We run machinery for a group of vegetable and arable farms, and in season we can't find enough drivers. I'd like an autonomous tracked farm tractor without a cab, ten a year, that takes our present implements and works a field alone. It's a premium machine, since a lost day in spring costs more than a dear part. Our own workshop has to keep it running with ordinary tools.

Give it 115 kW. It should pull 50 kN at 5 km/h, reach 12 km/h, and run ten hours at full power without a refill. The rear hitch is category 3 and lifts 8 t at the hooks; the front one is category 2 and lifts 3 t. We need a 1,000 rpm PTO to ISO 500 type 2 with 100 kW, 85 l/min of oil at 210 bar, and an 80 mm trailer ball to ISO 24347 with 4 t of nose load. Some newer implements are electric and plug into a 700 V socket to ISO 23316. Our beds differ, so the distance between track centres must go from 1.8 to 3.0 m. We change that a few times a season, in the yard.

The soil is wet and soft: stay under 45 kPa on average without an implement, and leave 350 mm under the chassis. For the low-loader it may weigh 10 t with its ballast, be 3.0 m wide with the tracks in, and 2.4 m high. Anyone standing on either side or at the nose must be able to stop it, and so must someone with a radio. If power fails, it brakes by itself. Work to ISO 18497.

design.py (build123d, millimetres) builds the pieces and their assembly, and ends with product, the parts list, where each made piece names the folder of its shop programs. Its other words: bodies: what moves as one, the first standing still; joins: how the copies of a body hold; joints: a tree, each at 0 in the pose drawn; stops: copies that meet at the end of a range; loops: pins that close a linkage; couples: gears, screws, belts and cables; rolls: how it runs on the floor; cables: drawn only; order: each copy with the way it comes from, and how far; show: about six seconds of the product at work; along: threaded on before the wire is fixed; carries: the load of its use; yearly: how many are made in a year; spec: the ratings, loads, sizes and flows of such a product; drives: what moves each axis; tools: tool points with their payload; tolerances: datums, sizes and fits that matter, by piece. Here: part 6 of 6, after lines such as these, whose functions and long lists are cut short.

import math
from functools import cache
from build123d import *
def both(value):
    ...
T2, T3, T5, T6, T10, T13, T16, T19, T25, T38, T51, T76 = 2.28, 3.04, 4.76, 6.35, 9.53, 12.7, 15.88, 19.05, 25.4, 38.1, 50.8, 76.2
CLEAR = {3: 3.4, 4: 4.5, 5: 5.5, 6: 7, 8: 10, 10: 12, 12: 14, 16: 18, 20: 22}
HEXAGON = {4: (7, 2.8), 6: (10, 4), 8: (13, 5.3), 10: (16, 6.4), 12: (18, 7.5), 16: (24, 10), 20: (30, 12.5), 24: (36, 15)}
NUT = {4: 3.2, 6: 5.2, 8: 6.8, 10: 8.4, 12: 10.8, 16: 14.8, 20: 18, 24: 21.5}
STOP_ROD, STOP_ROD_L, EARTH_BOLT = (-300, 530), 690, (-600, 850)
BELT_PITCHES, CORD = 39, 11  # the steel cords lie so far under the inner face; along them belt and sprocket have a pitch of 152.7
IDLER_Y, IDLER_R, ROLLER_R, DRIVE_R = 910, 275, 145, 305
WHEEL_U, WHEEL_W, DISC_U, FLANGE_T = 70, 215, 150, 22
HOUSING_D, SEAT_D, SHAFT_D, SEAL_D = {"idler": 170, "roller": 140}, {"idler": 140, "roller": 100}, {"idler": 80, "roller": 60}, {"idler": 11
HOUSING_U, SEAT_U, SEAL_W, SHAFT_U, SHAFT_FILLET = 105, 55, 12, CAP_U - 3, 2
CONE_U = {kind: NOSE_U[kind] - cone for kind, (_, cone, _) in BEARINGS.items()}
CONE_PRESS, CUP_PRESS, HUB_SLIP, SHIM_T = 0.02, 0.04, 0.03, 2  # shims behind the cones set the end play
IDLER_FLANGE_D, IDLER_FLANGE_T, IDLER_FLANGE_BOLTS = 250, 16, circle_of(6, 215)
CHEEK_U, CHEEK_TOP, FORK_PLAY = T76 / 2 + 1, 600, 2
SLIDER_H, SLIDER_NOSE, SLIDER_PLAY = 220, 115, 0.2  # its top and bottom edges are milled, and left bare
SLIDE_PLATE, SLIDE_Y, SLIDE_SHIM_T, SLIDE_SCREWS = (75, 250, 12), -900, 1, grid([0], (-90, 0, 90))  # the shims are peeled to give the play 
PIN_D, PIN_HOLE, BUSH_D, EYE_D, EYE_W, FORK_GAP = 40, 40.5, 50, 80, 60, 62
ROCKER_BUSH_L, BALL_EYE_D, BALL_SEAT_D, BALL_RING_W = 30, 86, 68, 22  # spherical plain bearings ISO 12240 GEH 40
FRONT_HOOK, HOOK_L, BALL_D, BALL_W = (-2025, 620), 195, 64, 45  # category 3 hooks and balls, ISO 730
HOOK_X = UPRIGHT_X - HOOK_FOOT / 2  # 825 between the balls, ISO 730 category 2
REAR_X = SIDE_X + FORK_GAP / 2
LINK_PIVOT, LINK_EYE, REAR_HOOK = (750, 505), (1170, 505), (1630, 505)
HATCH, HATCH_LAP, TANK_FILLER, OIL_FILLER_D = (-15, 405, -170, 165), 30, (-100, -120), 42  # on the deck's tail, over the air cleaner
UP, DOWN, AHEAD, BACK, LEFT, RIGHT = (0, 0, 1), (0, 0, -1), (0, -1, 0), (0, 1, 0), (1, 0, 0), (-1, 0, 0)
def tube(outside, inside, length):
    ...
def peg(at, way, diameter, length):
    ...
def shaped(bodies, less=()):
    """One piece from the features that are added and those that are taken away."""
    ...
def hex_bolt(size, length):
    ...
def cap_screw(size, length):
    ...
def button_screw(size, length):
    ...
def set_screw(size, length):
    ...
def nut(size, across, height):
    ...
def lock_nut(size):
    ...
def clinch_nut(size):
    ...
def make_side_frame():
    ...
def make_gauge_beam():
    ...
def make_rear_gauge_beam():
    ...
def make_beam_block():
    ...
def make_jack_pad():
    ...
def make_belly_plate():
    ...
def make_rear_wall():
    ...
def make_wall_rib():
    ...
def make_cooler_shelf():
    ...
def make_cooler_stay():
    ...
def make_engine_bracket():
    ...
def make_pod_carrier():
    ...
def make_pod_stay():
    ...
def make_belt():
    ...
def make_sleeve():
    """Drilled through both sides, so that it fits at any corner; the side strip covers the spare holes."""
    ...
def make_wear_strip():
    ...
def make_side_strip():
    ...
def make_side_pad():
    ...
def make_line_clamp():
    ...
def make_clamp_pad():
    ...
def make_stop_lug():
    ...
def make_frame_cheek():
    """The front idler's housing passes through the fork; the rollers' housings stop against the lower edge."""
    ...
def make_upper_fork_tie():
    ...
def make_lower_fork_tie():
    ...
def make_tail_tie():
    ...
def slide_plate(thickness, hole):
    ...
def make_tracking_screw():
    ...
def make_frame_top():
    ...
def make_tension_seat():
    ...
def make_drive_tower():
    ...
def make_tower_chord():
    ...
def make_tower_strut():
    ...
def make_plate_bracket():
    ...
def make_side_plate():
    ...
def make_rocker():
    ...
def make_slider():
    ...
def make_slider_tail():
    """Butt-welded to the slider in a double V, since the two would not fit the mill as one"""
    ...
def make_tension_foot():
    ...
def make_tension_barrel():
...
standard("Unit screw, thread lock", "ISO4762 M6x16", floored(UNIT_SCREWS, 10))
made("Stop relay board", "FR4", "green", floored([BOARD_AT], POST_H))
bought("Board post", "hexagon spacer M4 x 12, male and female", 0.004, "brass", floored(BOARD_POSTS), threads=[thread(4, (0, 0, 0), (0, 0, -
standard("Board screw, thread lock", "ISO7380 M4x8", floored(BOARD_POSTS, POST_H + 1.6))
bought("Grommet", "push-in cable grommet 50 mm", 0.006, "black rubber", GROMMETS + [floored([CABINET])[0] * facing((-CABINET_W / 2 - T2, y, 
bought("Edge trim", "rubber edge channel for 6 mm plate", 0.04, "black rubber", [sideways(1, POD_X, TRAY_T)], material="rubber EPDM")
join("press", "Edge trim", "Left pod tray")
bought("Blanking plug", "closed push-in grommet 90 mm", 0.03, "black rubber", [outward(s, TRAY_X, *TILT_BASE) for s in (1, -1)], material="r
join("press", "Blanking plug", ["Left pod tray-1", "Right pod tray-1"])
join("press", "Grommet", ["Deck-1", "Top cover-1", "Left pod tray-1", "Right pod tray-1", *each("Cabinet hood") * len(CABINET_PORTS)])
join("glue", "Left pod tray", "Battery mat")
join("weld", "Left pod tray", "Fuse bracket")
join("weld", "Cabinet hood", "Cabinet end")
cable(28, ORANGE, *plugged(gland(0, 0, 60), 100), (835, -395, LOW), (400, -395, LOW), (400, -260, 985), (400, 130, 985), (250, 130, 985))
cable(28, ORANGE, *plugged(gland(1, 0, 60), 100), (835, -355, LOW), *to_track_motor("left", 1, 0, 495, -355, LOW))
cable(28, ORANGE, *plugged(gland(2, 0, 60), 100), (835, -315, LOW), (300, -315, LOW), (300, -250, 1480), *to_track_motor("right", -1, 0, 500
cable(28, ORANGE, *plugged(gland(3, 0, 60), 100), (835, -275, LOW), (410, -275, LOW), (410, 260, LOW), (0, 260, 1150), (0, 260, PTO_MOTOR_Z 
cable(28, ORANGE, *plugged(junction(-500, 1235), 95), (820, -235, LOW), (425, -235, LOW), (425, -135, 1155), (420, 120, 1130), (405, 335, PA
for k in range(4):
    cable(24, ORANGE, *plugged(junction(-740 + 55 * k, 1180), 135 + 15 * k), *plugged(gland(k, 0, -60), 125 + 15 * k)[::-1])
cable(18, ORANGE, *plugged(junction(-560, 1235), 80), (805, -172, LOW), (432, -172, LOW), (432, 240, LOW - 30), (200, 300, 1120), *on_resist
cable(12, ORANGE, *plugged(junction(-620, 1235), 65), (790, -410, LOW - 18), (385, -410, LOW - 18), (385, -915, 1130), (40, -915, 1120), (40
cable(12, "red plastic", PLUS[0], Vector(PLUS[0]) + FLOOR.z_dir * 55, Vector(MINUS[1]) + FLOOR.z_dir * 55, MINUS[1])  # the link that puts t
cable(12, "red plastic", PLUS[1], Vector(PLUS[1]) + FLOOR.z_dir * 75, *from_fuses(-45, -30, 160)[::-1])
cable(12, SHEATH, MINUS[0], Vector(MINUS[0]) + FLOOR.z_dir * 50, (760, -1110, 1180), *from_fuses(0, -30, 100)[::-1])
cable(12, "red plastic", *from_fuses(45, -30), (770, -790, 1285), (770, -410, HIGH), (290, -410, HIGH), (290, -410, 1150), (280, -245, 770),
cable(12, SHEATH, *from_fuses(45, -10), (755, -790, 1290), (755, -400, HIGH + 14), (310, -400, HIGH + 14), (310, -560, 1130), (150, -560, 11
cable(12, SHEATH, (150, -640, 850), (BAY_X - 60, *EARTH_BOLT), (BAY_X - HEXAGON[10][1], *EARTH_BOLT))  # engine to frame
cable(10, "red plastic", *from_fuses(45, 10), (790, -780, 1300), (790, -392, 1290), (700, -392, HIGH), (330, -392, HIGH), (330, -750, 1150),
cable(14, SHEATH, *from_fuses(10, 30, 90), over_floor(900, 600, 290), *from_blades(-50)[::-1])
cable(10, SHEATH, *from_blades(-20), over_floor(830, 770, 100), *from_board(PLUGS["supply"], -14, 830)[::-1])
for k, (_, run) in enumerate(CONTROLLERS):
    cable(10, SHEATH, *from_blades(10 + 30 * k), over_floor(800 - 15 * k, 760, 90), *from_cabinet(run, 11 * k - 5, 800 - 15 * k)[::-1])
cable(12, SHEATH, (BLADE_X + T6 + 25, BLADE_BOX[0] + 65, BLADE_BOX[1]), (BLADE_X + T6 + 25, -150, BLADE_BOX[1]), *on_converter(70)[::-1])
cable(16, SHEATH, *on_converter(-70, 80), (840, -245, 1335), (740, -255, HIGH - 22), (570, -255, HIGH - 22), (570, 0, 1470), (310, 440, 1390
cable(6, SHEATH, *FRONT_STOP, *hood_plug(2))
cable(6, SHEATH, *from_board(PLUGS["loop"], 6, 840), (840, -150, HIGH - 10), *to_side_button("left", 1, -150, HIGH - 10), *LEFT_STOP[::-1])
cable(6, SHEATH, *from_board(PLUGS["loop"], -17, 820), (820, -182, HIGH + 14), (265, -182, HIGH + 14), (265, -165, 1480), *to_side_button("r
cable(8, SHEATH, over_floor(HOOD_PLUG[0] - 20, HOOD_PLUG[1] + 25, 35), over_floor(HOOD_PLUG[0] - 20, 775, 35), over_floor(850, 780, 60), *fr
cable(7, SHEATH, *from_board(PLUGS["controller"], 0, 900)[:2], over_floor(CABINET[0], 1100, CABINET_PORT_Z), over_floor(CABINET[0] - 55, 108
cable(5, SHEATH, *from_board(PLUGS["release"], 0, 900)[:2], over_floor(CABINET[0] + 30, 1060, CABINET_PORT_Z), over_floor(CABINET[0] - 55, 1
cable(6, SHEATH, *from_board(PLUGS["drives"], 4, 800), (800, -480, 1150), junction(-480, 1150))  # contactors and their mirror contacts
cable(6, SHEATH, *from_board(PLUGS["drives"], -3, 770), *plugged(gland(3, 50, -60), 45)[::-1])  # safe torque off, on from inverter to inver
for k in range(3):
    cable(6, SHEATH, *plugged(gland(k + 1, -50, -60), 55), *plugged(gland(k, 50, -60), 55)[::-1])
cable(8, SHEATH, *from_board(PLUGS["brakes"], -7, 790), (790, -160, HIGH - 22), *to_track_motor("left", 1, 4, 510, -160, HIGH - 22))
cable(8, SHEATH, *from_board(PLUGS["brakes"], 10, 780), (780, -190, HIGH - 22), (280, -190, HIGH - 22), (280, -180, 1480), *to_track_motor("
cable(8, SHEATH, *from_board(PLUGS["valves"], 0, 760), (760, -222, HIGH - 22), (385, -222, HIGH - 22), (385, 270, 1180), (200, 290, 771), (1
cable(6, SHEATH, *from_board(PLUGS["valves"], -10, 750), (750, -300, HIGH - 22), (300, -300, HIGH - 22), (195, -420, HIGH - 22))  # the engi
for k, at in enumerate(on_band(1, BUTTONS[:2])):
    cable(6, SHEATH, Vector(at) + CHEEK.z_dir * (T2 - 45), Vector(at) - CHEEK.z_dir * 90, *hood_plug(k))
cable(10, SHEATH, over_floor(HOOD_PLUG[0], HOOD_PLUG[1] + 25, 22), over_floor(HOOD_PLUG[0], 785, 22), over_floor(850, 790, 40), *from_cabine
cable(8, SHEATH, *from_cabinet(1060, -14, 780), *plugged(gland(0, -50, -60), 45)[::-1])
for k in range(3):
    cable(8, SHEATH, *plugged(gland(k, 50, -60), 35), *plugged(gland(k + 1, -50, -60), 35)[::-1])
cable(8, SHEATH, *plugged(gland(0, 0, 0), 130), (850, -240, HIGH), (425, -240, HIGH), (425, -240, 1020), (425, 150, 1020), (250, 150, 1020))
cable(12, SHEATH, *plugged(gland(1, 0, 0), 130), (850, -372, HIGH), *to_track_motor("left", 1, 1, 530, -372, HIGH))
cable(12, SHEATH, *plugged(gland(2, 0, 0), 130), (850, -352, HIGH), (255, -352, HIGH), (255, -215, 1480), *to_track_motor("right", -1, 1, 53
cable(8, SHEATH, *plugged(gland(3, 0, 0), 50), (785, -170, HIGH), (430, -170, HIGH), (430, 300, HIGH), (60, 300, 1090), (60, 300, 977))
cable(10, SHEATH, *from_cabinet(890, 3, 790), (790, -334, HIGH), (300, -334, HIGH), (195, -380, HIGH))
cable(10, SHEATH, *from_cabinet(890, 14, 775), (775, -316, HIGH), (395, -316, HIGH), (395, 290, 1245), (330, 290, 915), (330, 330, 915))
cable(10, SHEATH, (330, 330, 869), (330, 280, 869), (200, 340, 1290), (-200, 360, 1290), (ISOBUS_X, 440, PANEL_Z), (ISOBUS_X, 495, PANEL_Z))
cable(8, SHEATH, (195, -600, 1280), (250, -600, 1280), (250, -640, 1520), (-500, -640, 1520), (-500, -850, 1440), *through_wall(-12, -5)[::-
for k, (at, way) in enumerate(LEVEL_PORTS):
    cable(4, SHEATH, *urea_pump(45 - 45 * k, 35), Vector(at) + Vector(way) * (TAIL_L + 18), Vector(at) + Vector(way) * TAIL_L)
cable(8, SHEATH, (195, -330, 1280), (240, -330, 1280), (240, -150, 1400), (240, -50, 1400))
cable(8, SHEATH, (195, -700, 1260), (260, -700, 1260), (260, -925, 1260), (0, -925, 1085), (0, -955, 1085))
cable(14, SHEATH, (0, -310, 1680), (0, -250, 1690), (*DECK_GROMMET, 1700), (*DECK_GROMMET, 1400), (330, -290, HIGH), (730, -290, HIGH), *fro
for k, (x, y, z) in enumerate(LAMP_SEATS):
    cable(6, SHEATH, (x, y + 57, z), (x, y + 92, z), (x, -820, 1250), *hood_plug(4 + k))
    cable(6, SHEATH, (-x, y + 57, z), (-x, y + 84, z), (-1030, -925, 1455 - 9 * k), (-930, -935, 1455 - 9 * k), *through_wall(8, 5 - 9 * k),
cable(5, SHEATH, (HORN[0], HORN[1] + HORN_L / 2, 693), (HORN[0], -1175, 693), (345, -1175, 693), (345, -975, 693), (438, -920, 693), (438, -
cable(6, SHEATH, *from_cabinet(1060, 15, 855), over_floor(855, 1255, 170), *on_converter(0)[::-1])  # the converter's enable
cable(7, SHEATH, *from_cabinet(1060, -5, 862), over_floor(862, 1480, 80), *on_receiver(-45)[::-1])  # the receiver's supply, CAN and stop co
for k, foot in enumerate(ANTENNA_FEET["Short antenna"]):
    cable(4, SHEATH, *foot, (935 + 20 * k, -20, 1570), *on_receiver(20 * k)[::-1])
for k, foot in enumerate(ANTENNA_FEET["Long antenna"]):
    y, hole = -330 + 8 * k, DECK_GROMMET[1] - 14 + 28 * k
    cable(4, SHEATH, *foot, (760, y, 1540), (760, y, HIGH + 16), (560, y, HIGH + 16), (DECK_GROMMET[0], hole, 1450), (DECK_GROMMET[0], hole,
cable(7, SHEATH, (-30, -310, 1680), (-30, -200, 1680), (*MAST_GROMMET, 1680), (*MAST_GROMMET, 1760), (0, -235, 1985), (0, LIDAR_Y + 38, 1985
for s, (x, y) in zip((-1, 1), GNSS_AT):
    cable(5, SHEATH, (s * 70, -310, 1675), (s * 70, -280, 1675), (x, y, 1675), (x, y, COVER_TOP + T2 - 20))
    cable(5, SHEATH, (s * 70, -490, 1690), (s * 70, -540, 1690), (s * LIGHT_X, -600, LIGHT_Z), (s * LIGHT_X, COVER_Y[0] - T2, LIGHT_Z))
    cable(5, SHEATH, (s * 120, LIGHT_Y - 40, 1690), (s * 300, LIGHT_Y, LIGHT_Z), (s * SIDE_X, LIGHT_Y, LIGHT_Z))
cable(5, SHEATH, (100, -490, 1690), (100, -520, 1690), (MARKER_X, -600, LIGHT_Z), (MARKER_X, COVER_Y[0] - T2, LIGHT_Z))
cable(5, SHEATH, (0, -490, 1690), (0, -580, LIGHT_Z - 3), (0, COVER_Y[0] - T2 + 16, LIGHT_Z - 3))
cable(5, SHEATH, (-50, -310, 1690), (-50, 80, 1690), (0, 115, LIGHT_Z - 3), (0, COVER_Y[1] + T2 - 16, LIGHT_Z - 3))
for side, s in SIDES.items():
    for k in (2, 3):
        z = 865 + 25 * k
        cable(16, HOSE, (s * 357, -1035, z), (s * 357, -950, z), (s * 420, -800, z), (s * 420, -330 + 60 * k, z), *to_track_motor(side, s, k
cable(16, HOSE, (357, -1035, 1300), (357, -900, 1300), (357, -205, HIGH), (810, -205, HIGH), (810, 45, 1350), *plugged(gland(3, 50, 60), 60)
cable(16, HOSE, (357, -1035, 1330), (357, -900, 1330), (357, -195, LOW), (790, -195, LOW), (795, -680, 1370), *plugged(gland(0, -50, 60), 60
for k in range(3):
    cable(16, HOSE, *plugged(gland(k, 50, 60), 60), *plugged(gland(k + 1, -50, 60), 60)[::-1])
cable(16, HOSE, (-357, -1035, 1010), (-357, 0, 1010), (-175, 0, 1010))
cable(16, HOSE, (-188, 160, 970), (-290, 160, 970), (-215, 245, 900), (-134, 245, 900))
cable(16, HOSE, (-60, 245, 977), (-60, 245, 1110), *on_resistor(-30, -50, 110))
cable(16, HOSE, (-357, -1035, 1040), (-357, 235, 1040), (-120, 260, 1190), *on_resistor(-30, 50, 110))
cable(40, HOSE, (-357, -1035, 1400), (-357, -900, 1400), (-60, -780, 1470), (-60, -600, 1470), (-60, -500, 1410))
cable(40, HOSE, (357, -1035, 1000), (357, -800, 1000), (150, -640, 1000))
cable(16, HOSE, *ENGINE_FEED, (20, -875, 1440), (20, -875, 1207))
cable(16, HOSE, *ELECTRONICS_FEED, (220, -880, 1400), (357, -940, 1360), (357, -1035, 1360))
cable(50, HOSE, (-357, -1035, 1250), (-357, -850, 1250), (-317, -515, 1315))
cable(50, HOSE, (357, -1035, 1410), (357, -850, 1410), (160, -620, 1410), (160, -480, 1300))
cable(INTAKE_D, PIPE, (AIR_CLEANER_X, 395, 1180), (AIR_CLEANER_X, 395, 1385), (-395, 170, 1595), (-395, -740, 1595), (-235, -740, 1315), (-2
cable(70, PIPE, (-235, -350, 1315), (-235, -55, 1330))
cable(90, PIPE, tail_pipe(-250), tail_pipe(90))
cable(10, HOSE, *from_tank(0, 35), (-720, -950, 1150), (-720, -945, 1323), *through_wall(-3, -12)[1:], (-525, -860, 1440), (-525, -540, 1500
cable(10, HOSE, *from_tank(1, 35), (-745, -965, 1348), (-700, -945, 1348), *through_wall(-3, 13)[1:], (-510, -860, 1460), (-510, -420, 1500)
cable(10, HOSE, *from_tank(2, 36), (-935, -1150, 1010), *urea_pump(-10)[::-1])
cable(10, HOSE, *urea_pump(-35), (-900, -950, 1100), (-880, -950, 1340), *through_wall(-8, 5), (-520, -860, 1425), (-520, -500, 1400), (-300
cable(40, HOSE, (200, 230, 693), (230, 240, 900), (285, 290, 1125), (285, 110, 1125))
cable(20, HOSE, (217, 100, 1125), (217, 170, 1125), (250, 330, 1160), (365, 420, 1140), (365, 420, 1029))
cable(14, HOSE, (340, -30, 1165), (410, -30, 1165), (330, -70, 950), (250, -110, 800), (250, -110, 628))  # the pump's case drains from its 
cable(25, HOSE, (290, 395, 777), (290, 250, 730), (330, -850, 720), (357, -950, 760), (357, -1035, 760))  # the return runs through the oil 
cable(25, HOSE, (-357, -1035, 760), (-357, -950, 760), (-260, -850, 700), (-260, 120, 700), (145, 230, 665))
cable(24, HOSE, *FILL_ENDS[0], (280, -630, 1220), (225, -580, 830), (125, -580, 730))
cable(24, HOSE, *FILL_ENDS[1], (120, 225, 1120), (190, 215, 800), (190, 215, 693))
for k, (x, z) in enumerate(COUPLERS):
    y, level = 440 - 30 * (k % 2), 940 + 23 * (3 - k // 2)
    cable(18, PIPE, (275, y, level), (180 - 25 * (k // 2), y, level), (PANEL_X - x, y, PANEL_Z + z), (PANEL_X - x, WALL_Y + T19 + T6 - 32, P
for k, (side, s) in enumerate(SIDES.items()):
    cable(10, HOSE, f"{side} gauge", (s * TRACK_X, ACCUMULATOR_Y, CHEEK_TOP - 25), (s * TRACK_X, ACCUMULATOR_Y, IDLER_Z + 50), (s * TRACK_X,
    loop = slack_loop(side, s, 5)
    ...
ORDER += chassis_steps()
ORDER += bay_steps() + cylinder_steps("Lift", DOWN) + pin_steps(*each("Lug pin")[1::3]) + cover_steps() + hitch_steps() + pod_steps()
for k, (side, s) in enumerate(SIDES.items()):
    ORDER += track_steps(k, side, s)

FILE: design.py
FITS = {"Pivot eye": [{"at": [0, 0, EYE_W / 2], "size": "H7"}], "Ball eye": [{"at": [0, 0, T38 / 2], "size": "H7"}], "Rocker": [{"at": [0, 0, T76 / 2], "size": "H7"}], "Housing ring": [{"at": [0, 0, IDLER_FLANGE_T / 2], "size": "H8"}]}
for kind, housings in (("roller", ["Axle housing"]), ("idler", ["Front idler housing", "Rear idler housing"])):
    axle, *_, wheel_hub, _ = CARTRIDGES[kind]
    FITS |= {name: [{"at": [0, 0, u], "size": "H7", "position": 0.05, "ra": 1.6} for u in both(SEAT_U + 12)] for name in housings}
    FITS[axle] = [{"at": [(SHAFT_D[kind] + grow) / 2, 0, u], "size": size, "ra": 0.8} for grow, at, size in ((CONE_PRESS, CONE_U[kind] + 15, "js6"), (-HUB_SLIP, DISC_U, "h6")) for u in both(at)]
    FITS[wheel_hub] = [{"at": [0, 0, DISC_U], "size": "H7"}]
FITS["Rear idler housing"].append({"at": [(HOUSING_D["idler"] - HUB_SLIP) / 2, 0, -CHEEK_U - T19 - IDLER_FLANGE_T / 2], "size": "h8"})
FITS["Slider"] = [{"at": [SLIDER_NOSE, edge, T76 / 2], "place": 0.05} for edge in both(SLIDER_H / 2)]
TOLERANCES = {name: {"general": "ISO 2768-mK", "features": features} for name, features in FITS.items()}
TURN_OF_BELT = round(2 * math.pi * (DRIVE_R + CORD))
BODIES = {"chassis": []}
for name, places in PLACES.items():
    for copy, (body, _) in zip(each(name), places):
        BODIES.setdefault(body, []).append(copy)

if __name__ == "__main__":
    assembly = Compound(children=[
        *placed("Side frame", make_side_frame()),  # Side frame
        *placed("Gauge beam", make_gauge_beam()),  # Gauge beam
        *placed("Rear gauge beam", make_rear_gauge_beam()),  # Rear gauge beam
        *placed("Beam block", make_beam_block()),  # Beam block
        *placed("Beam screw, thread lock", cap_screw(16, 45)),  # Beam screw, thread lock
        *placed("Belly plate", make_belly_plate()),  # Belly plate
        *placed("Jack pad", make_jack_pad()),  # Jack pad
        *placed("Jack screw", set_screw(20, 50)),  # Jack screw

        *placed("Jack nut", nut(20, HEXAGON[20][0], 10)),  # Jack nut
        *placed("Rear wall", make_rear_wall()),  # Rear wall
        *placed("Wall rib", make_wall_rib()),  # Wall rib
        *placed("Cooler shelf", make_cooler_shelf()),  # Cooler shelf
        *placed("Cooler stay", make_cooler_stay()),  # Cooler stay
        *placed("Engine bracket", make_engine_bracket()),  # Engine bracket
        *placed("Pod carrier", make_pod_carrier()),  # Pod carrier
        *placed("Pod stay", make_pod_stay()),  # Pod stay
        *placed("Sleeve", make_sleeve()),  # Sleeve
        *placed("Clamp pad", make_clamp_pad()),  # Clamp pad
        *placed("Wear strip", make_wear_strip()),  # Wear strip
        *placed("Clamp screw", hex_bolt(20, 50)),  # Clamp screw
        *placed("Clamp nut", nut(20, HEXAGON[20][0], 10)),  # Clamp nut
        *placed("Side strip", make_side_strip()),  # Side strip
        *placed("Side pad", make_side_pad()),  # Side pad
        *placed("Side screw", hex_bolt(20, 50)),  # Side screw
        *placed("Side nut", nut(20, HEXAGON[20][0], 10)),  # Side nut
        *placed("Stop lug", make_stop_lug()),  # Stop lug
        *placed("Stop rod", shaped([peg((0, 0, 0), DOWN, 20, STOP_ROD_L)])),  # Stop rod
        *placed("Stop rod nut", nut(20, HEXAGON[20][0], 10)),  # Stop rod nut
        *placed("Stop nut, thread lock", nut(20, HEXAGON[20][0], NUT[20])),  # Stop nut, thread lock
        *placed("Frame cheek", make_frame_cheek()),  # Frame cheek
        *placed("Frame top", make_frame_top()),  # Frame top
        *placed("Upper fork tie", make_upper_fork_tie()),  # Upper fork tie
        *placed("Lower fork tie", make_lower_fork_tie()),  # Lower fork tie
        *placed("Tail tie", make_tail_tie()),  # Tail tie
        *placed("Slide plate", slide_plate(SLIDE_PLATE[2], 10)),  # Slide plate
        *placed("Slide shim", slide_plate(SLIDE_SHIM_T, CLEAR[10])),  # Slide shim
        *placed("Slide screw, thread lock", cap_screw(10, 30)),  # Slide screw, thread lock
        *placed("Tracking screw", make_tracking_screw()),  # Tracking screw
        *placed("Tracking nut", nut(20, HEXAGON[20][0], 10)),  # Tracking nut
        *placed("Tension seat", make_tension_seat()),  # Tension seat
        *placed("Drive tower", make_drive_tower()),  # Drive tower
        *placed("Tower chord", make_tower_chord()),  # Tower chord
        *placed("Tower strut", make_tower_strut()),  # Tower strut
        *placed("Plate bracket", make_plate_bracket()),  # Plate bracket
        *placed("Side plate", make_side_plate()),  # Side plate
        *placed("Side plate bolt, thread lock", hex_bolt(16, 35)),  # Side plate bolt, thread lock
        *placed("Rocker", make_rocker()),  # Rocker
        *placed("Rocker bush", bush(ROCKER_BUSH_L)),  # Rocker bush
        *placed("Slider", make_slider()),  # Slider
        *placed("Slider tail", make_slider_tail()),  # Slider tail
        *placed("Tension barrel", make_tension_barrel()),  # Tension barrel
        *placed("Tension rod", make_tension_rod()),  # Tension rod
        *placed("Tension foot", make_tension_foot()),  # Tension foot
        *placed("Tension socket", make_tension_socket()),  # Tension socket
        *placed("Tension screw, thread lock", cap_screw(20, 55)),  # Tension screw, thread lock
        *placed("Accumulator", make_accumulator()),  # Accumulator
        *placed("Axle housing", make_axle_housing()),  # Axle housing
        *placed("Axle shaft", make_axle_shaft()),  # Axle shaft
        *placed("Bearing cup", bearing_cup("roller")),  # Bearing cup
        *placed("Bearing cone", bearing_cone("roller")),  # Bearing cone
        *placed("Bearing shim", bearing_shim("roller")),  # Bearing shim
        *placed("Axle seal", axle_seal("roller")),  # Axle seal
        *placed("Idler hub", make_idler_hub()),  # Idler hub
        *placed("Roller hub", make_roller_hub()),  # Roller hub
        *placed("Axle cap", make_axle_cap()),  # Axle cap
        *placed("Front idler housing", make_front_idler_housing()),  # Front idler housing
        *placed("Rear idler housing", make_rear_idler_housing()),  # Rear idler housing
        *placed("Housing screw, thread lock", cap_screw(16, 35)),  # Housing screw, thread lock
        *placed("Housing ring", make_housing_ring()),  # Housing ring
        *placed("Ring screw, thread lock", cap_screw(16, 35)),  # Ring screw, thread lock
        *placed("Idler shaft", make_idler_shaft()),  # Idler shaft
        *placed("Idler shim", bearing_shim("idler")),  # Idler shim
        *placed("Idler cup", bearing_cup("idler")),  # Idler cup
        *placed("Idler cone", bearing_cone("idler")),  # Idler cone
        *placed("Idler seal", axle_seal("idler")),  # Idler seal
        *placed("Idler cap", make_idler_cap()),  # Idler cap
        *placed("Roller hub cover", hub_cover("roller")),  # Roller hub cover
        *placed("Idler hub cover", hub_cover("idler")),  # Idler hub cover
        *placed("Axle screw, thread lock", cap_screw(20, 50)),  # Axle screw, thread lock
        *placed("Idler rim", make_idler_rim()),  # Idler rim
        *placed("Idler disc", make_idler_disc()),  # Idler disc
        *placed("Idler tyre", make_idler_tyre()),  # Idler tyre
        *placed("Idler bolt, thread lock", hex_bolt(16, 35)),  # Idler bolt, thread lock
        *placed("Roller rim", make_roller_rim()),  # Roller rim
        *placed("Roller disc", make_roller_disc()),  # Roller disc
        *placed("Roller tyre", make_roller_tyre()),  # Roller tyre
        *placed("Roller bolt, thread lock", hex_bolt(16, 35)),  # Roller bolt, thread lock
        *placed("Drive spindle", make_drive_spindle()),  # Drive spindle
        *placed("Track motor", make_track_motor()),  # Track motor
        *placed("Track brake", make_track_brake()),  # Track brake
        *placed("Track rotor", make_track_rotor()),  # Track rotor
        *placed("Drive drum", make_drive_drum()),  # Drive drum
        *placed("Spindle bolt", cap_screw(16, 60)),  # Spindle bolt
        *placed("Drive disc", make_drive_disc()),  # Drive disc
        *placed("Drive ring", make_drive_ring()),  # Drive ring
        *placed("Drive rim", make_drive_rim()),  # Drive rim
        *placed("Drive sprocket", make_drive_sprocket()),  # Drive sprocket
        *placed("Drive wheel bolt, thread lock", hex_bolt(16, 45)),  # Drive wheel bolt, thread lock
        *placed("Belt", make_belt()),  # Belt
        *placed("Line clamp", make_line_clamp()),  # Line clamp
        *placed("Rocker pin", make_rocker_pin()),  # Rocker pin
        *placed("Lug pin", make_lug_pin()),  # Lug pin
        *placed("Hitch pin", make_hitch_pin()),  # Hitch pin
        *placed("Fork pin", make_fork_pin()),  # Fork pin
        *placed("Pin shim", make_pin_shim()),  # Pin shim
        *placed("Circlip", make_circlip()),  # Circlip
        *placed("Pin screw, thread lock", button_screw(8, 20)),  # Pin screw, thread lock
        *placed("Grease nipple", make_grease_nipple()),  # Grease nipple
        *placed("Pin plug, thread lock", set_screw(8, 8)),  # Pin plug, thread lock
        *placed("Carrier pin", make_carrier_pin()),  # Carrier pin
        *placed("Pin collar", make_pin_collar()),  # Pin collar
        *placed("Spring pin", make_spring_pin()),  # Spring pin
        *placed("Pivot eye", make_pivot_eye()),  # Pivot eye
        *placed("Pivot bush", bush(EYE_W)),  # Pivot bush
        *placed("Ball eye", make_ball_eye()),  # Ball eye
        *placed("Ram ball joint", ball_joint(40)),  # Ram ball joint
        *placed("Link ball joint", ball_joint(EYE_W)),  # Link ball joint
        *placed("Bore circlip", make_bore_circlip()),  # Bore circlip
        *placed("Pivot lug", make_pivot_lug()),  # Pivot lug
        *placed("Rear lug", make_rear_lug()),  # Rear lug
        *placed("Lug post", make_lug_post()),  # Lug post
        *placed("Front arm", make_front_arm()),  # Front arm
        *placed("Arm tube", make_arm_tube()),  # Arm tube
        *placed("Inner upright", make_inner_upright()),  # Inner upright
        *placed("Outer upright", make_outer_upright()),  # Outer upright
        *placed("Upright spacer", make_upright_spacer()),  # Upright spacer
        *placed("Head plate", make_head_plate()),  # Head plate
        *placed("Cross tube", make_cross_tube()),  # Cross tube
        *placed("Top bracket", make_top_bracket()),  # Top bracket
        *placed("Hook", make_hook()),  # Hook
        *placed("Hook pawl", make_hook_pawl()),  # Hook pawl
        *placed("Hook ball", make_hook_ball()),  # Hook ball
        *placed("Top strap", make_top_strap()),  # Top strap
        *placed("Strap shim", make_strap_shim()),  # Strap shim
        *placed("Top pin", make_top_pin()),  # Top pin
        *placed("Weight shell", make_weight_shell()),  # Weight shell
        *placed("Weight end", make_weight_end()),  # Weight end
        *placed("Right weight end", make_right_weight_end()),  # Right weight end
        *placed("Weight back", make_weight_back()),  # Weight back
        *placed("Weight filling", make_weight_filling()),  # Weight filling
        *placed("Weight ear", make_weight_ear()),  # Weight ear
        *placed("Weight lug", make_weight_lug()),  # Weight lug
        *placed("Weight pin", make_weight_pin()),  # Weight pin
        *placed("Towing jaw", make_towing_jaw()),  # Towing jaw
        *placed("Lower link", make_lower_link()),  # Lower link
        *placed("Lift arm", make_lift_arm()),  # Lift arm
        *placed("Torque tube", make_torque_tube()),  # Torque tube
        *placed("Peak tube", make_peak_tube()),  # Peak tube
        *placed("Base tube", make_base_tube()),  # Base tube
        *placed("Tube lug", make_tube_lug()),  # Tube lug
        *placed("Stabiliser lug", make_stabiliser_lug()),  # Stabiliser lug
        *placed("Stabiliser", make_stabiliser()),  # Stabiliser
        *placed("Lift rod", make_lift_rod()),  # Lift rod
        *placed("Link bracket", make_link_bracket()),  # Link bracket
        *placed("Link rest", make_link_rest()),  # Link rest
        *placed("Top link", make_top_link()),  # Top link
        *placed("Top link pin", make_top_link_pin()),  # Top link pin
        *placed("Top pin nut", nut(24, HEXAGON[24][0], NUT[24])),  # Top pin nut
        *placed("Linch pin", make_linch_pin()),  # Linch pin
        *placed("Drawbar cheek", make_drawbar_cheek()),  # Drawbar cheek
        *placed("Drawbar", make_drawbar()),  # Drawbar
        *placed("Drawbar ball", make_drawbar_ball()),  # Drawbar ball
        *placed("Ball keeper", make_ball_keeper()),  # Ball keeper
        *placed("Keeper pin", make_keeper_pin()),  # Keeper pin
        *placed("Ball bolt, thread lock", hex_bolt(20, 45)),  # Ball bolt, thread lock
        *placed("Lift barrel", make_lift_barrel()),  # Lift barrel
        *placed("Lift ram", make_lift_ram()),  # Lift ram
        *placed("Tilt barrel", make_tilt_barrel()),  # Tilt barrel
        *placed("Tilt ram", make_tilt_ram()),  # Tilt ram
        *placed("Rear barrel", make_rear_barrel()),  # Rear barrel
        *placed("Rear ram", make_rear_ram()),  # Rear ram
        *placed("Left pod band", make_left_pod_band()),  # Left pod band
        *placed("Left pod skirt", make_left_pod_skirt()),  # Left pod skirt
        *placed("Left pod roof", make_left_pod_roof()),  # Left pod roof
        *placed("Left pod shoulder", make_left_pod_shoulder()),  # Left pod shoulder
        *placed("Left pod tray", make_left_pod_tray()),  # Left pod tray
        *placed("Left lamp bezel", make_left_lamp_bezel()),  # Left lamp bezel
        *placed("Left nose recess", make_left_nose_recess()),  # Left nose recess
        *placed("Left lamp pocket", make_left_lamp_pocket()),  # Left lamp pocket
        *placed("Left service door", make_left_service_door()),  # Left service door
        *placed("Right pod band", make_right_pod_band()),  # Right pod band
        *placed("Right pod skirt", make_right_pod_skirt()),  # Right pod skirt
        *placed("Right pod roof", make_right_pod_roof()),  # Right pod roof
        *placed("Right pod shoulder", make_right_pod_shoulder()),  # Right pod shoulder
        *placed("Right pod tray", make_right_pod_tray()),  # Right pod tray
        *placed("Right lamp bezel", make_right_lamp_bezel()),  # Right lamp bezel
        *placed("Right nose recess", make_right_nose_recess()),  # Right nose recess
        *placed("Right lamp pocket", make_right_lamp_pocket()),  # Right lamp pocket
        *placed("Right service door", make_right_service_door()),  # Right service door
        *placed("Tray screw, thread lock", button_screw(10, 20)),  # Tray screw, thread lock
        *placed("Stay screw, thread lock", button_screw(10, 25)),  # Stay screw, thread lock
        *placed("Hood screw, thread lock", button_screw(6, 10)),  # Hood screw, thread lock
        *placed("Pocket stud", tube(4, 0, 16)),  # Pocket stud
        *placed("Pocket nut", lock_nut(4)),  # Pocket nut
        *placed("Recess stud", tube(4, 0, 16)),  # Recess stud
        *placed("Recess nut", lock_nut(4)),  # Recess nut
        *placed("Headlamp", make_headlamp()),  # Headlamp
        *placed("Lamp screw", make_lamp_screw()),  # Lamp screw
        *placed("Push button", make_push_button()),  # Push button
        *placed("Stop button", make_stop_button()),  # Stop button
        *placed("Button nut", nut(22, 28, 6)),  # Button nut
        *placed("Hood handle", make_hood_handle()),  # Hood handle
        *placed("Door handle", make_door_handle()),  # Door handle
        *placed("Handle screw, thread lock", button_screw(5, 16)),  # Handle screw, thread lock
        *placed("Door screw, thread lock", button_screw(5, 8)),  # Door screw, thread lock
        *placed("Band nut", clinch_nut(5)),  # Band nut
        *placed("Door nut", clinch_nut(5)),  # Door nut
        *placed("Service flap", make_service_flap()),  # Service flap
        *placed("Flap screw, thread lock", button_screw(5, 8)),  # Flap screw, thread lock
        *placed("Flap nut", clinch_nut(5)),  # Flap nut
        *placed("Roof screw, thread lock", button_screw(5, 8)),  # Roof screw, thread lock
        *placed("Roof nut", clinch_nut(5)),  # Roof nut
        *placed("Short antenna", make_short_antenna()),  # Short antenna
        *placed("Long antenna", make_long_antenna()),  # Long antenna
        *placed("Antenna nut", nut(12, HEXAGON[12][0], NUT[12])),  # Antenna nut
        *placed("Grille", make_grille()),  # Grille
        *placed("Cowl side", make_cowl_side()),  # Cowl side
        *placed("Cowl wing", make_cowl_wing()),  # Cowl wing
        *placed("Cowl top", make_cowl_top()),  # Cowl top
        *placed("Cooler baffle", make_cooler_baffle()),  # Cooler baffle
        *placed("Grille screw, thread lock", hex_bolt(8, 16)),  # Grille screw, thread lock
        *placed("Brow beam", make_brow_beam()),  # Brow beam
        *placed("Brow bolt, thread lock", hex_bolt(12, 25)),  # Brow bolt, thread lock
        *placed("Cowl screw, thread lock", button_screw(6, 10)),  # Cowl screw, thread lock
        *placed("Deck", make_deck()),  # Deck
        *placed("Tail hatch", make_tail_hatch()),  # Tail hatch
        *placed("Wing screw", make_wing_screw()),  # Wing screw
        *placed("Hatch nut", clinch_nut(6)),  # Hatch nut
        *placed("Oil filler", make_oil_filler()),  # Oil filler
        *placed("Filler nut", nut(OIL_FILLER_D, 50, 8)),  # Filler nut
        *placed("Deck screw, thread lock", button_screw(8, 16)),  # Deck screw, thread lock
        *placed("Header tank", make_header_tank()),  # Header tank
        *placed("Header screw, thread lock", button_screw(6, 12)),  # Header screw, thread lock
        *placed("Top cover", make_top_cover()),  # Top cover
        *placed("Cover end", make_cover_end()),  # Cover end
        *placed("Cover screw, thread lock", button_screw(6, 10)),  # Cover screw, thread lock
        *placed("Cover nut", clinch_nut(6)),  # Cover nut
        *placed("Light bar", make_light_bar()),  # Light bar
        *placed("Marker lamp", make_marker_lamp()),  # Marker lamp
        *placed("Light screw, thread lock", button_screw(4, 10)),  # Light screw, thread lock
        *placed("Light nut", clinch_nut(4)),  # Light nut
        *placed("Camera", make_camera()),  # Camera
        *placed("Camera nut", nut(12, HEXAGON[12][0], NUT[12])),  # Camera nut
        *placed("GNSS antenna", make_gnss_antenna()),  # GNSS antenna
        *placed("GNSS nut", nut(16, HEXAGON[16][0], NUT[16])),  # GNSS nut
        *placed("Mast foot", make_mast_foot()),  # Mast foot
        *placed("Mast side", make_mast_side()),  # Mast side
        *placed("Mast web", make_mast_web()),  # Mast web
        *placed("Mast fin", make_mast_fin()),  # Mast fin
        *placed("Mast head", make_mast_head()),  # Mast head
        *placed("Mast bridge", make_mast_bridge()),  # Mast bridge
        *placed("Mast bolt, thread lock", hex_bolt(8, 20)),  # Mast bolt, thread lock
        *placed("Lidar", make_lidar()),  # Lidar
        *placed("Lidar screw, thread lock", cap_screw(6, 14)),  # Lidar screw, thread lock
        *placed("Engine", make_engine()),  # Engine
        *placed("Generator", make_generator()),  # Generator
        *placed("Bell bolt, thread lock", cap_screw(10, 40)),  # Bell bolt, thread lock
        *placed("Engine mount", make_engine_mount()),  # Engine mount
        *placed("Mount bolt, thread lock", cap_screw(16, 45)),  # Mount bolt, thread lock
        *placed("Hydraulic pump", make_hydraulic_pump()),  # Hydraulic pump
        *placed("Pump bolt, thread lock", cap_screw(12, 35)),  # Pump bolt, thread lock
        *placed("Exhaust unit", make_exhaust_unit()),  # Exhaust unit
        *placed("Exhaust bolt, thread lock", hex_bolt(10, 25)),  # Exhaust bolt, thread lock
        *placed("Cooler pack", make_cooler_pack()),  # Cooler pack
        *placed("Cooler stay bolt, thread lock", hex_bolt(12, 30)),  # Cooler stay bolt, thread lock
        *placed("Cooler bolt, thread lock", cap_screw(12, 20)),  # Cooler bolt, thread lock
        *placed("Horn", make_horn()),  # Horn
        *placed("Horn screw, thread lock", cap_screw(8, 20)),  # Horn screw, thread lock
        *placed("Oil tank", make_oil_tank()),  # Oil tank
        *placed("Oil tank bolt, thread lock", cap_screw(10, 20)),  # Oil tank bolt, thread lock
        *placed("Air cleaner", make_air_cleaner()),  # Air cleaner
        *placed("Valve block", make_valve_block()),  # Valve block
        *placed("Wall bolt, thread lock", cap_screw(10, 30)),  # Wall bolt, thread lock
        *placed("Wall grommet", make_wall_grommet()),  # Wall grommet
        *placed("Earth bolt, thread lock", hex_bolt(10, 25)),  # Earth bolt, thread lock
        *placed("Brake resistor", make_brake_resistor()),  # Brake resistor
        *placed("Resistor screw, thread lock", cap_screw(8, 20)),  # Resistor screw, thread lock
        *placed("PTO motor", make_pto_motor()),  # PTO motor
        *placed("PTO gearbox", make_pto_gearbox()),  # PTO gearbox
        *placed("PTO rotor", make_pto_rotor()),  # PTO rotor
        *placed("PTO stub", make_pto_stub()),  # PTO stub
        *placed("PTO bolt, thread lock", cap_screw(16, 40)),  # PTO bolt, thread lock
        *placed("PTO guard", make_pto_guard()),  # PTO guard
        *placed("Guard screw, thread lock", hex_bolt(8, 16)),  # Guard screw, thread lock
        *placed("Coupler panel", make_coupler_panel()),  # Coupler panel
        *placed("Socket panel", make_socket_panel()),  # Socket panel
        *placed("Panel screw, thread lock", button_screw(8, 20)),  # Panel screw, thread lock
        *placed("Hydraulic coupler", make_hydraulic_coupler()),  # Hydraulic coupler
        *placed("Coupler nut", nut(20, HEXAGON[20][0], NUT[20])),  # Coupler nut
        *placed("Power socket", make_power_socket()),  # Power socket
        *placed("ISOBUS socket", make_isobus_socket()),  # ISOBUS socket
        *placed("Socket screw, thread lock", button_screw(6, 12)),  # Socket screw, thread lock
        *placed("Navigation unit", make_navigation_unit()),  # Navigation unit
        *placed("Navigation screw", cap_screw(6, 20)),  # Navigation screw
        *placed("Navigation nut", lock_nut(6)),  # Navigation nut
        *placed("Fuel tank", make_fuel_tank()),  # Fuel tank
        *placed("Urea tank", make_urea_tank()),  # Urea tank
        *placed("Tank mat", make_tank_mat()),  # Tank mat
        *placed("Tank pad", make_tank_pad()),  # Tank pad
        *placed("Tank stop", make_tank_stop()),  # Tank stop
        *placed("Fuel strap", make_fuel_strap()),  # Fuel strap
        *placed("Urea strap", make_urea_strap()),  # Urea strap
        *placed("Strap screw", button_screw(6, 20)),  # Strap screw
        *placed("Strap nut", lock_nut(6)),  # Strap nut
        *placed("Fuel liner", make_fuel_liner()),  # Fuel liner
        *placed("Urea liner", make_urea_liner()),  # Urea liner
        *placed("Port bush", make_port_bush()),  # Port bush
        *placed("Hose tail", make_hose_tail()),  # Hose tail
        *placed("Level sensor", make_level_sensor()),  # Level sensor
        *placed("Urea pump", make_urea_pump()),  # Urea pump
        *placed("Urea pump screw, thread lock", cap_screw(6, 16)),  # Urea pump screw, thread lock
        *placed("Filler bush", make_filler_bush()),  # Filler bush
        *placed("Fuel cap", make_fuel_cap()),  # Fuel cap
        *placed("Urea cap", make_urea_cap()),  # Urea cap
        *placed("Inverter", make_inverter()),  # Inverter
        *placed("Junction box", make_junction_box()),  # Junction box
        *placed("Fuse box", make_fuse_box()),  # Fuse box
        *placed("Fuse bracket", make_fuse_bracket()),  # Fuse bracket
        *placed("Blade fuse box", make_blade_fuse_box()),  # Blade fuse box
        *placed("Hood plug", make_hood_plug()),  # Hood plug
        *placed("Box screw, thread lock", cap_screw(6, 16)),  # Box screw, thread lock
        *placed("Inverter screw, thread lock", cap_screw(6, 16)),  # Inverter screw, thread lock
        *placed("Battery", make_battery()),  # Battery
        *placed("Battery mat", make_battery_mat()),  # Battery mat
        *placed("Battery strap", make_battery_strap()),  # Battery strap
        *placed("Cabinet hood", make_cabinet_hood()),  # Cabinet hood
        *placed("Cabinet end", make_cabinet_end()),  # Cabinet end
        *placed("Floor screw, thread lock", button_screw(6, 10)),  # Floor screw, thread lock
        *placed("Controller", make_controller()),  # Controller
        *placed("Controller screw, thread lock", cap_screw(6, 16)),  # Controller screw, thread lock
        *placed("Converter", make_converter()),  # Converter
        *placed("Radio receiver", make_radio_receiver()),  # Radio receiver
        *placed("Unit screw, thread lock", cap_screw(6, 16)),  # Unit screw, thread lock
        *placed("Stop relay board", make_stop_relay_board()),  # Stop relay board
        *placed("Board post", make_board_post()),  # Board post
        *placed("Board screw, thread lock", button_screw(4, 8)),  # Board screw, thread lock
        *placed("Grommet", make_grommet()),  # Grommet
        *placed("Edge trim", make_edge_trim()),  # Edge trim
        *placed("Blanking plug", make_blanking_plug()),  # Blanking plug
    ])

product = {
    "name": "Autonomous tracked farm tractor",
    "yearly": 10,

    "pieces": PIECES,
    "bodies": BODIES,
    "joins": JOINS,
    "joints": JOINTS,
    "stops": STOPS,
    "loops": LOOPS,
    "couples": COUPLES,
    "drives": DRIVES,
    "rolls": {"along": list(AHEAD), "wheels": []},
    "tools": [{"on": "Hook-1", "at": [HOOK_X, *FRONT_HOOK], "payload_kg": 3000}, {"on": "Hook-3", "at": [REAR_X, *REAR_HOOK], "payload_kg": 8000}],
    # 700 V DC, 165 A: generator, its inverter, junction box (fuses, contactors), three inverters, the two track motors (80 A each) and the PTO motor (143 A); implement socket 143 A; brake resistor 43 A; fan 9 A
    # 24 V, 100 A: two batteries in series, fuse box; from there starter, alternator and the blade fuse box, which feeds the relay board (14 A), both controllers and the converter (31 A)
    # 12 V, 55 A: the converter feeds the ISOBUS socket and nothing else; the socket's CAN comes from the valve block
    # Coolant pump (8 A), the valve block's CAN node, converter, radio receiver, horn (1.5 A), lamps and navigation unit are switched by the controllers; urea module (5 A), doser, exhaust and level sensors by the engine's
    # Each cable holds all cores of its circuit, and the 700 V ones their screen, which bonds the cases; the 24 V return is earthed at the engine
    # Stop loop: two channels run through the three stop buttons and the safety controller's two contacts (lidar, radio stop), and hold the board's two force-guided relays
    # These feed, by cables of their own: the contactors and the inverters' safe torque off (1.5 A); each track brake's release (4.2 A); the valve coils, the dump valve and the engine's run input (4 A)
    # They pull in again only on the safety controller's pulse, after the lower yellow button is pressed and let go, and only if both relays and the contactors have dropped
    # Each brake's feed also runs through a contact of the release relay. The controller pulls that in only once the link is charged and both inverters hold torque, and drops it at rest or when either fails
    # Each resolver has a signal cable to its inverter; the stroke encoders hang on the valve block's CAN; lidar, cameras, GNSS antennas, the modem's two long antennas and light bars hang on the navigation unit, and the three short antennas on the radio receiver
    "cables": CABLES,
    "carries": [{"on": each("Hook")[:2], "newtons": 29400}, {"on": each("Hook")[2:], "newtons": 78500}],
    "order": ORDER,
    "show": [{"move": {"front lift": 18, "front tilt": -11, "rear lift": 26}, "seconds": 1.5},
             {"move": {"left track": 360, "right track": 360, "roll": TURN_OF_BELT}, "seconds": 2, "steady": True},
             {"move": {"front lift": 0, "front tilt": 0, "rear lift": -10}, "seconds": 1.5},
             {"move": {"left track": 720, "right track": 720, "roll": 2 * TURN_OF_BELT, "pto": 1800}, "seconds": 2, "steady": True}],
    "tolerances": TOLERANCES,
    # 7.8 t empty and the 750 kg front weight
    "spec": {"grams": 8550000, "volts": 700, "watts": 115000, "use": "vehicle, outdoor",
             "loads": [{"on": "Top link pin-1", "newtons": 81000, "way": list(BACK)}, {"on": "Drawbar ball-1", "newtons": 39200, "way": list(DOWN)}]},
}
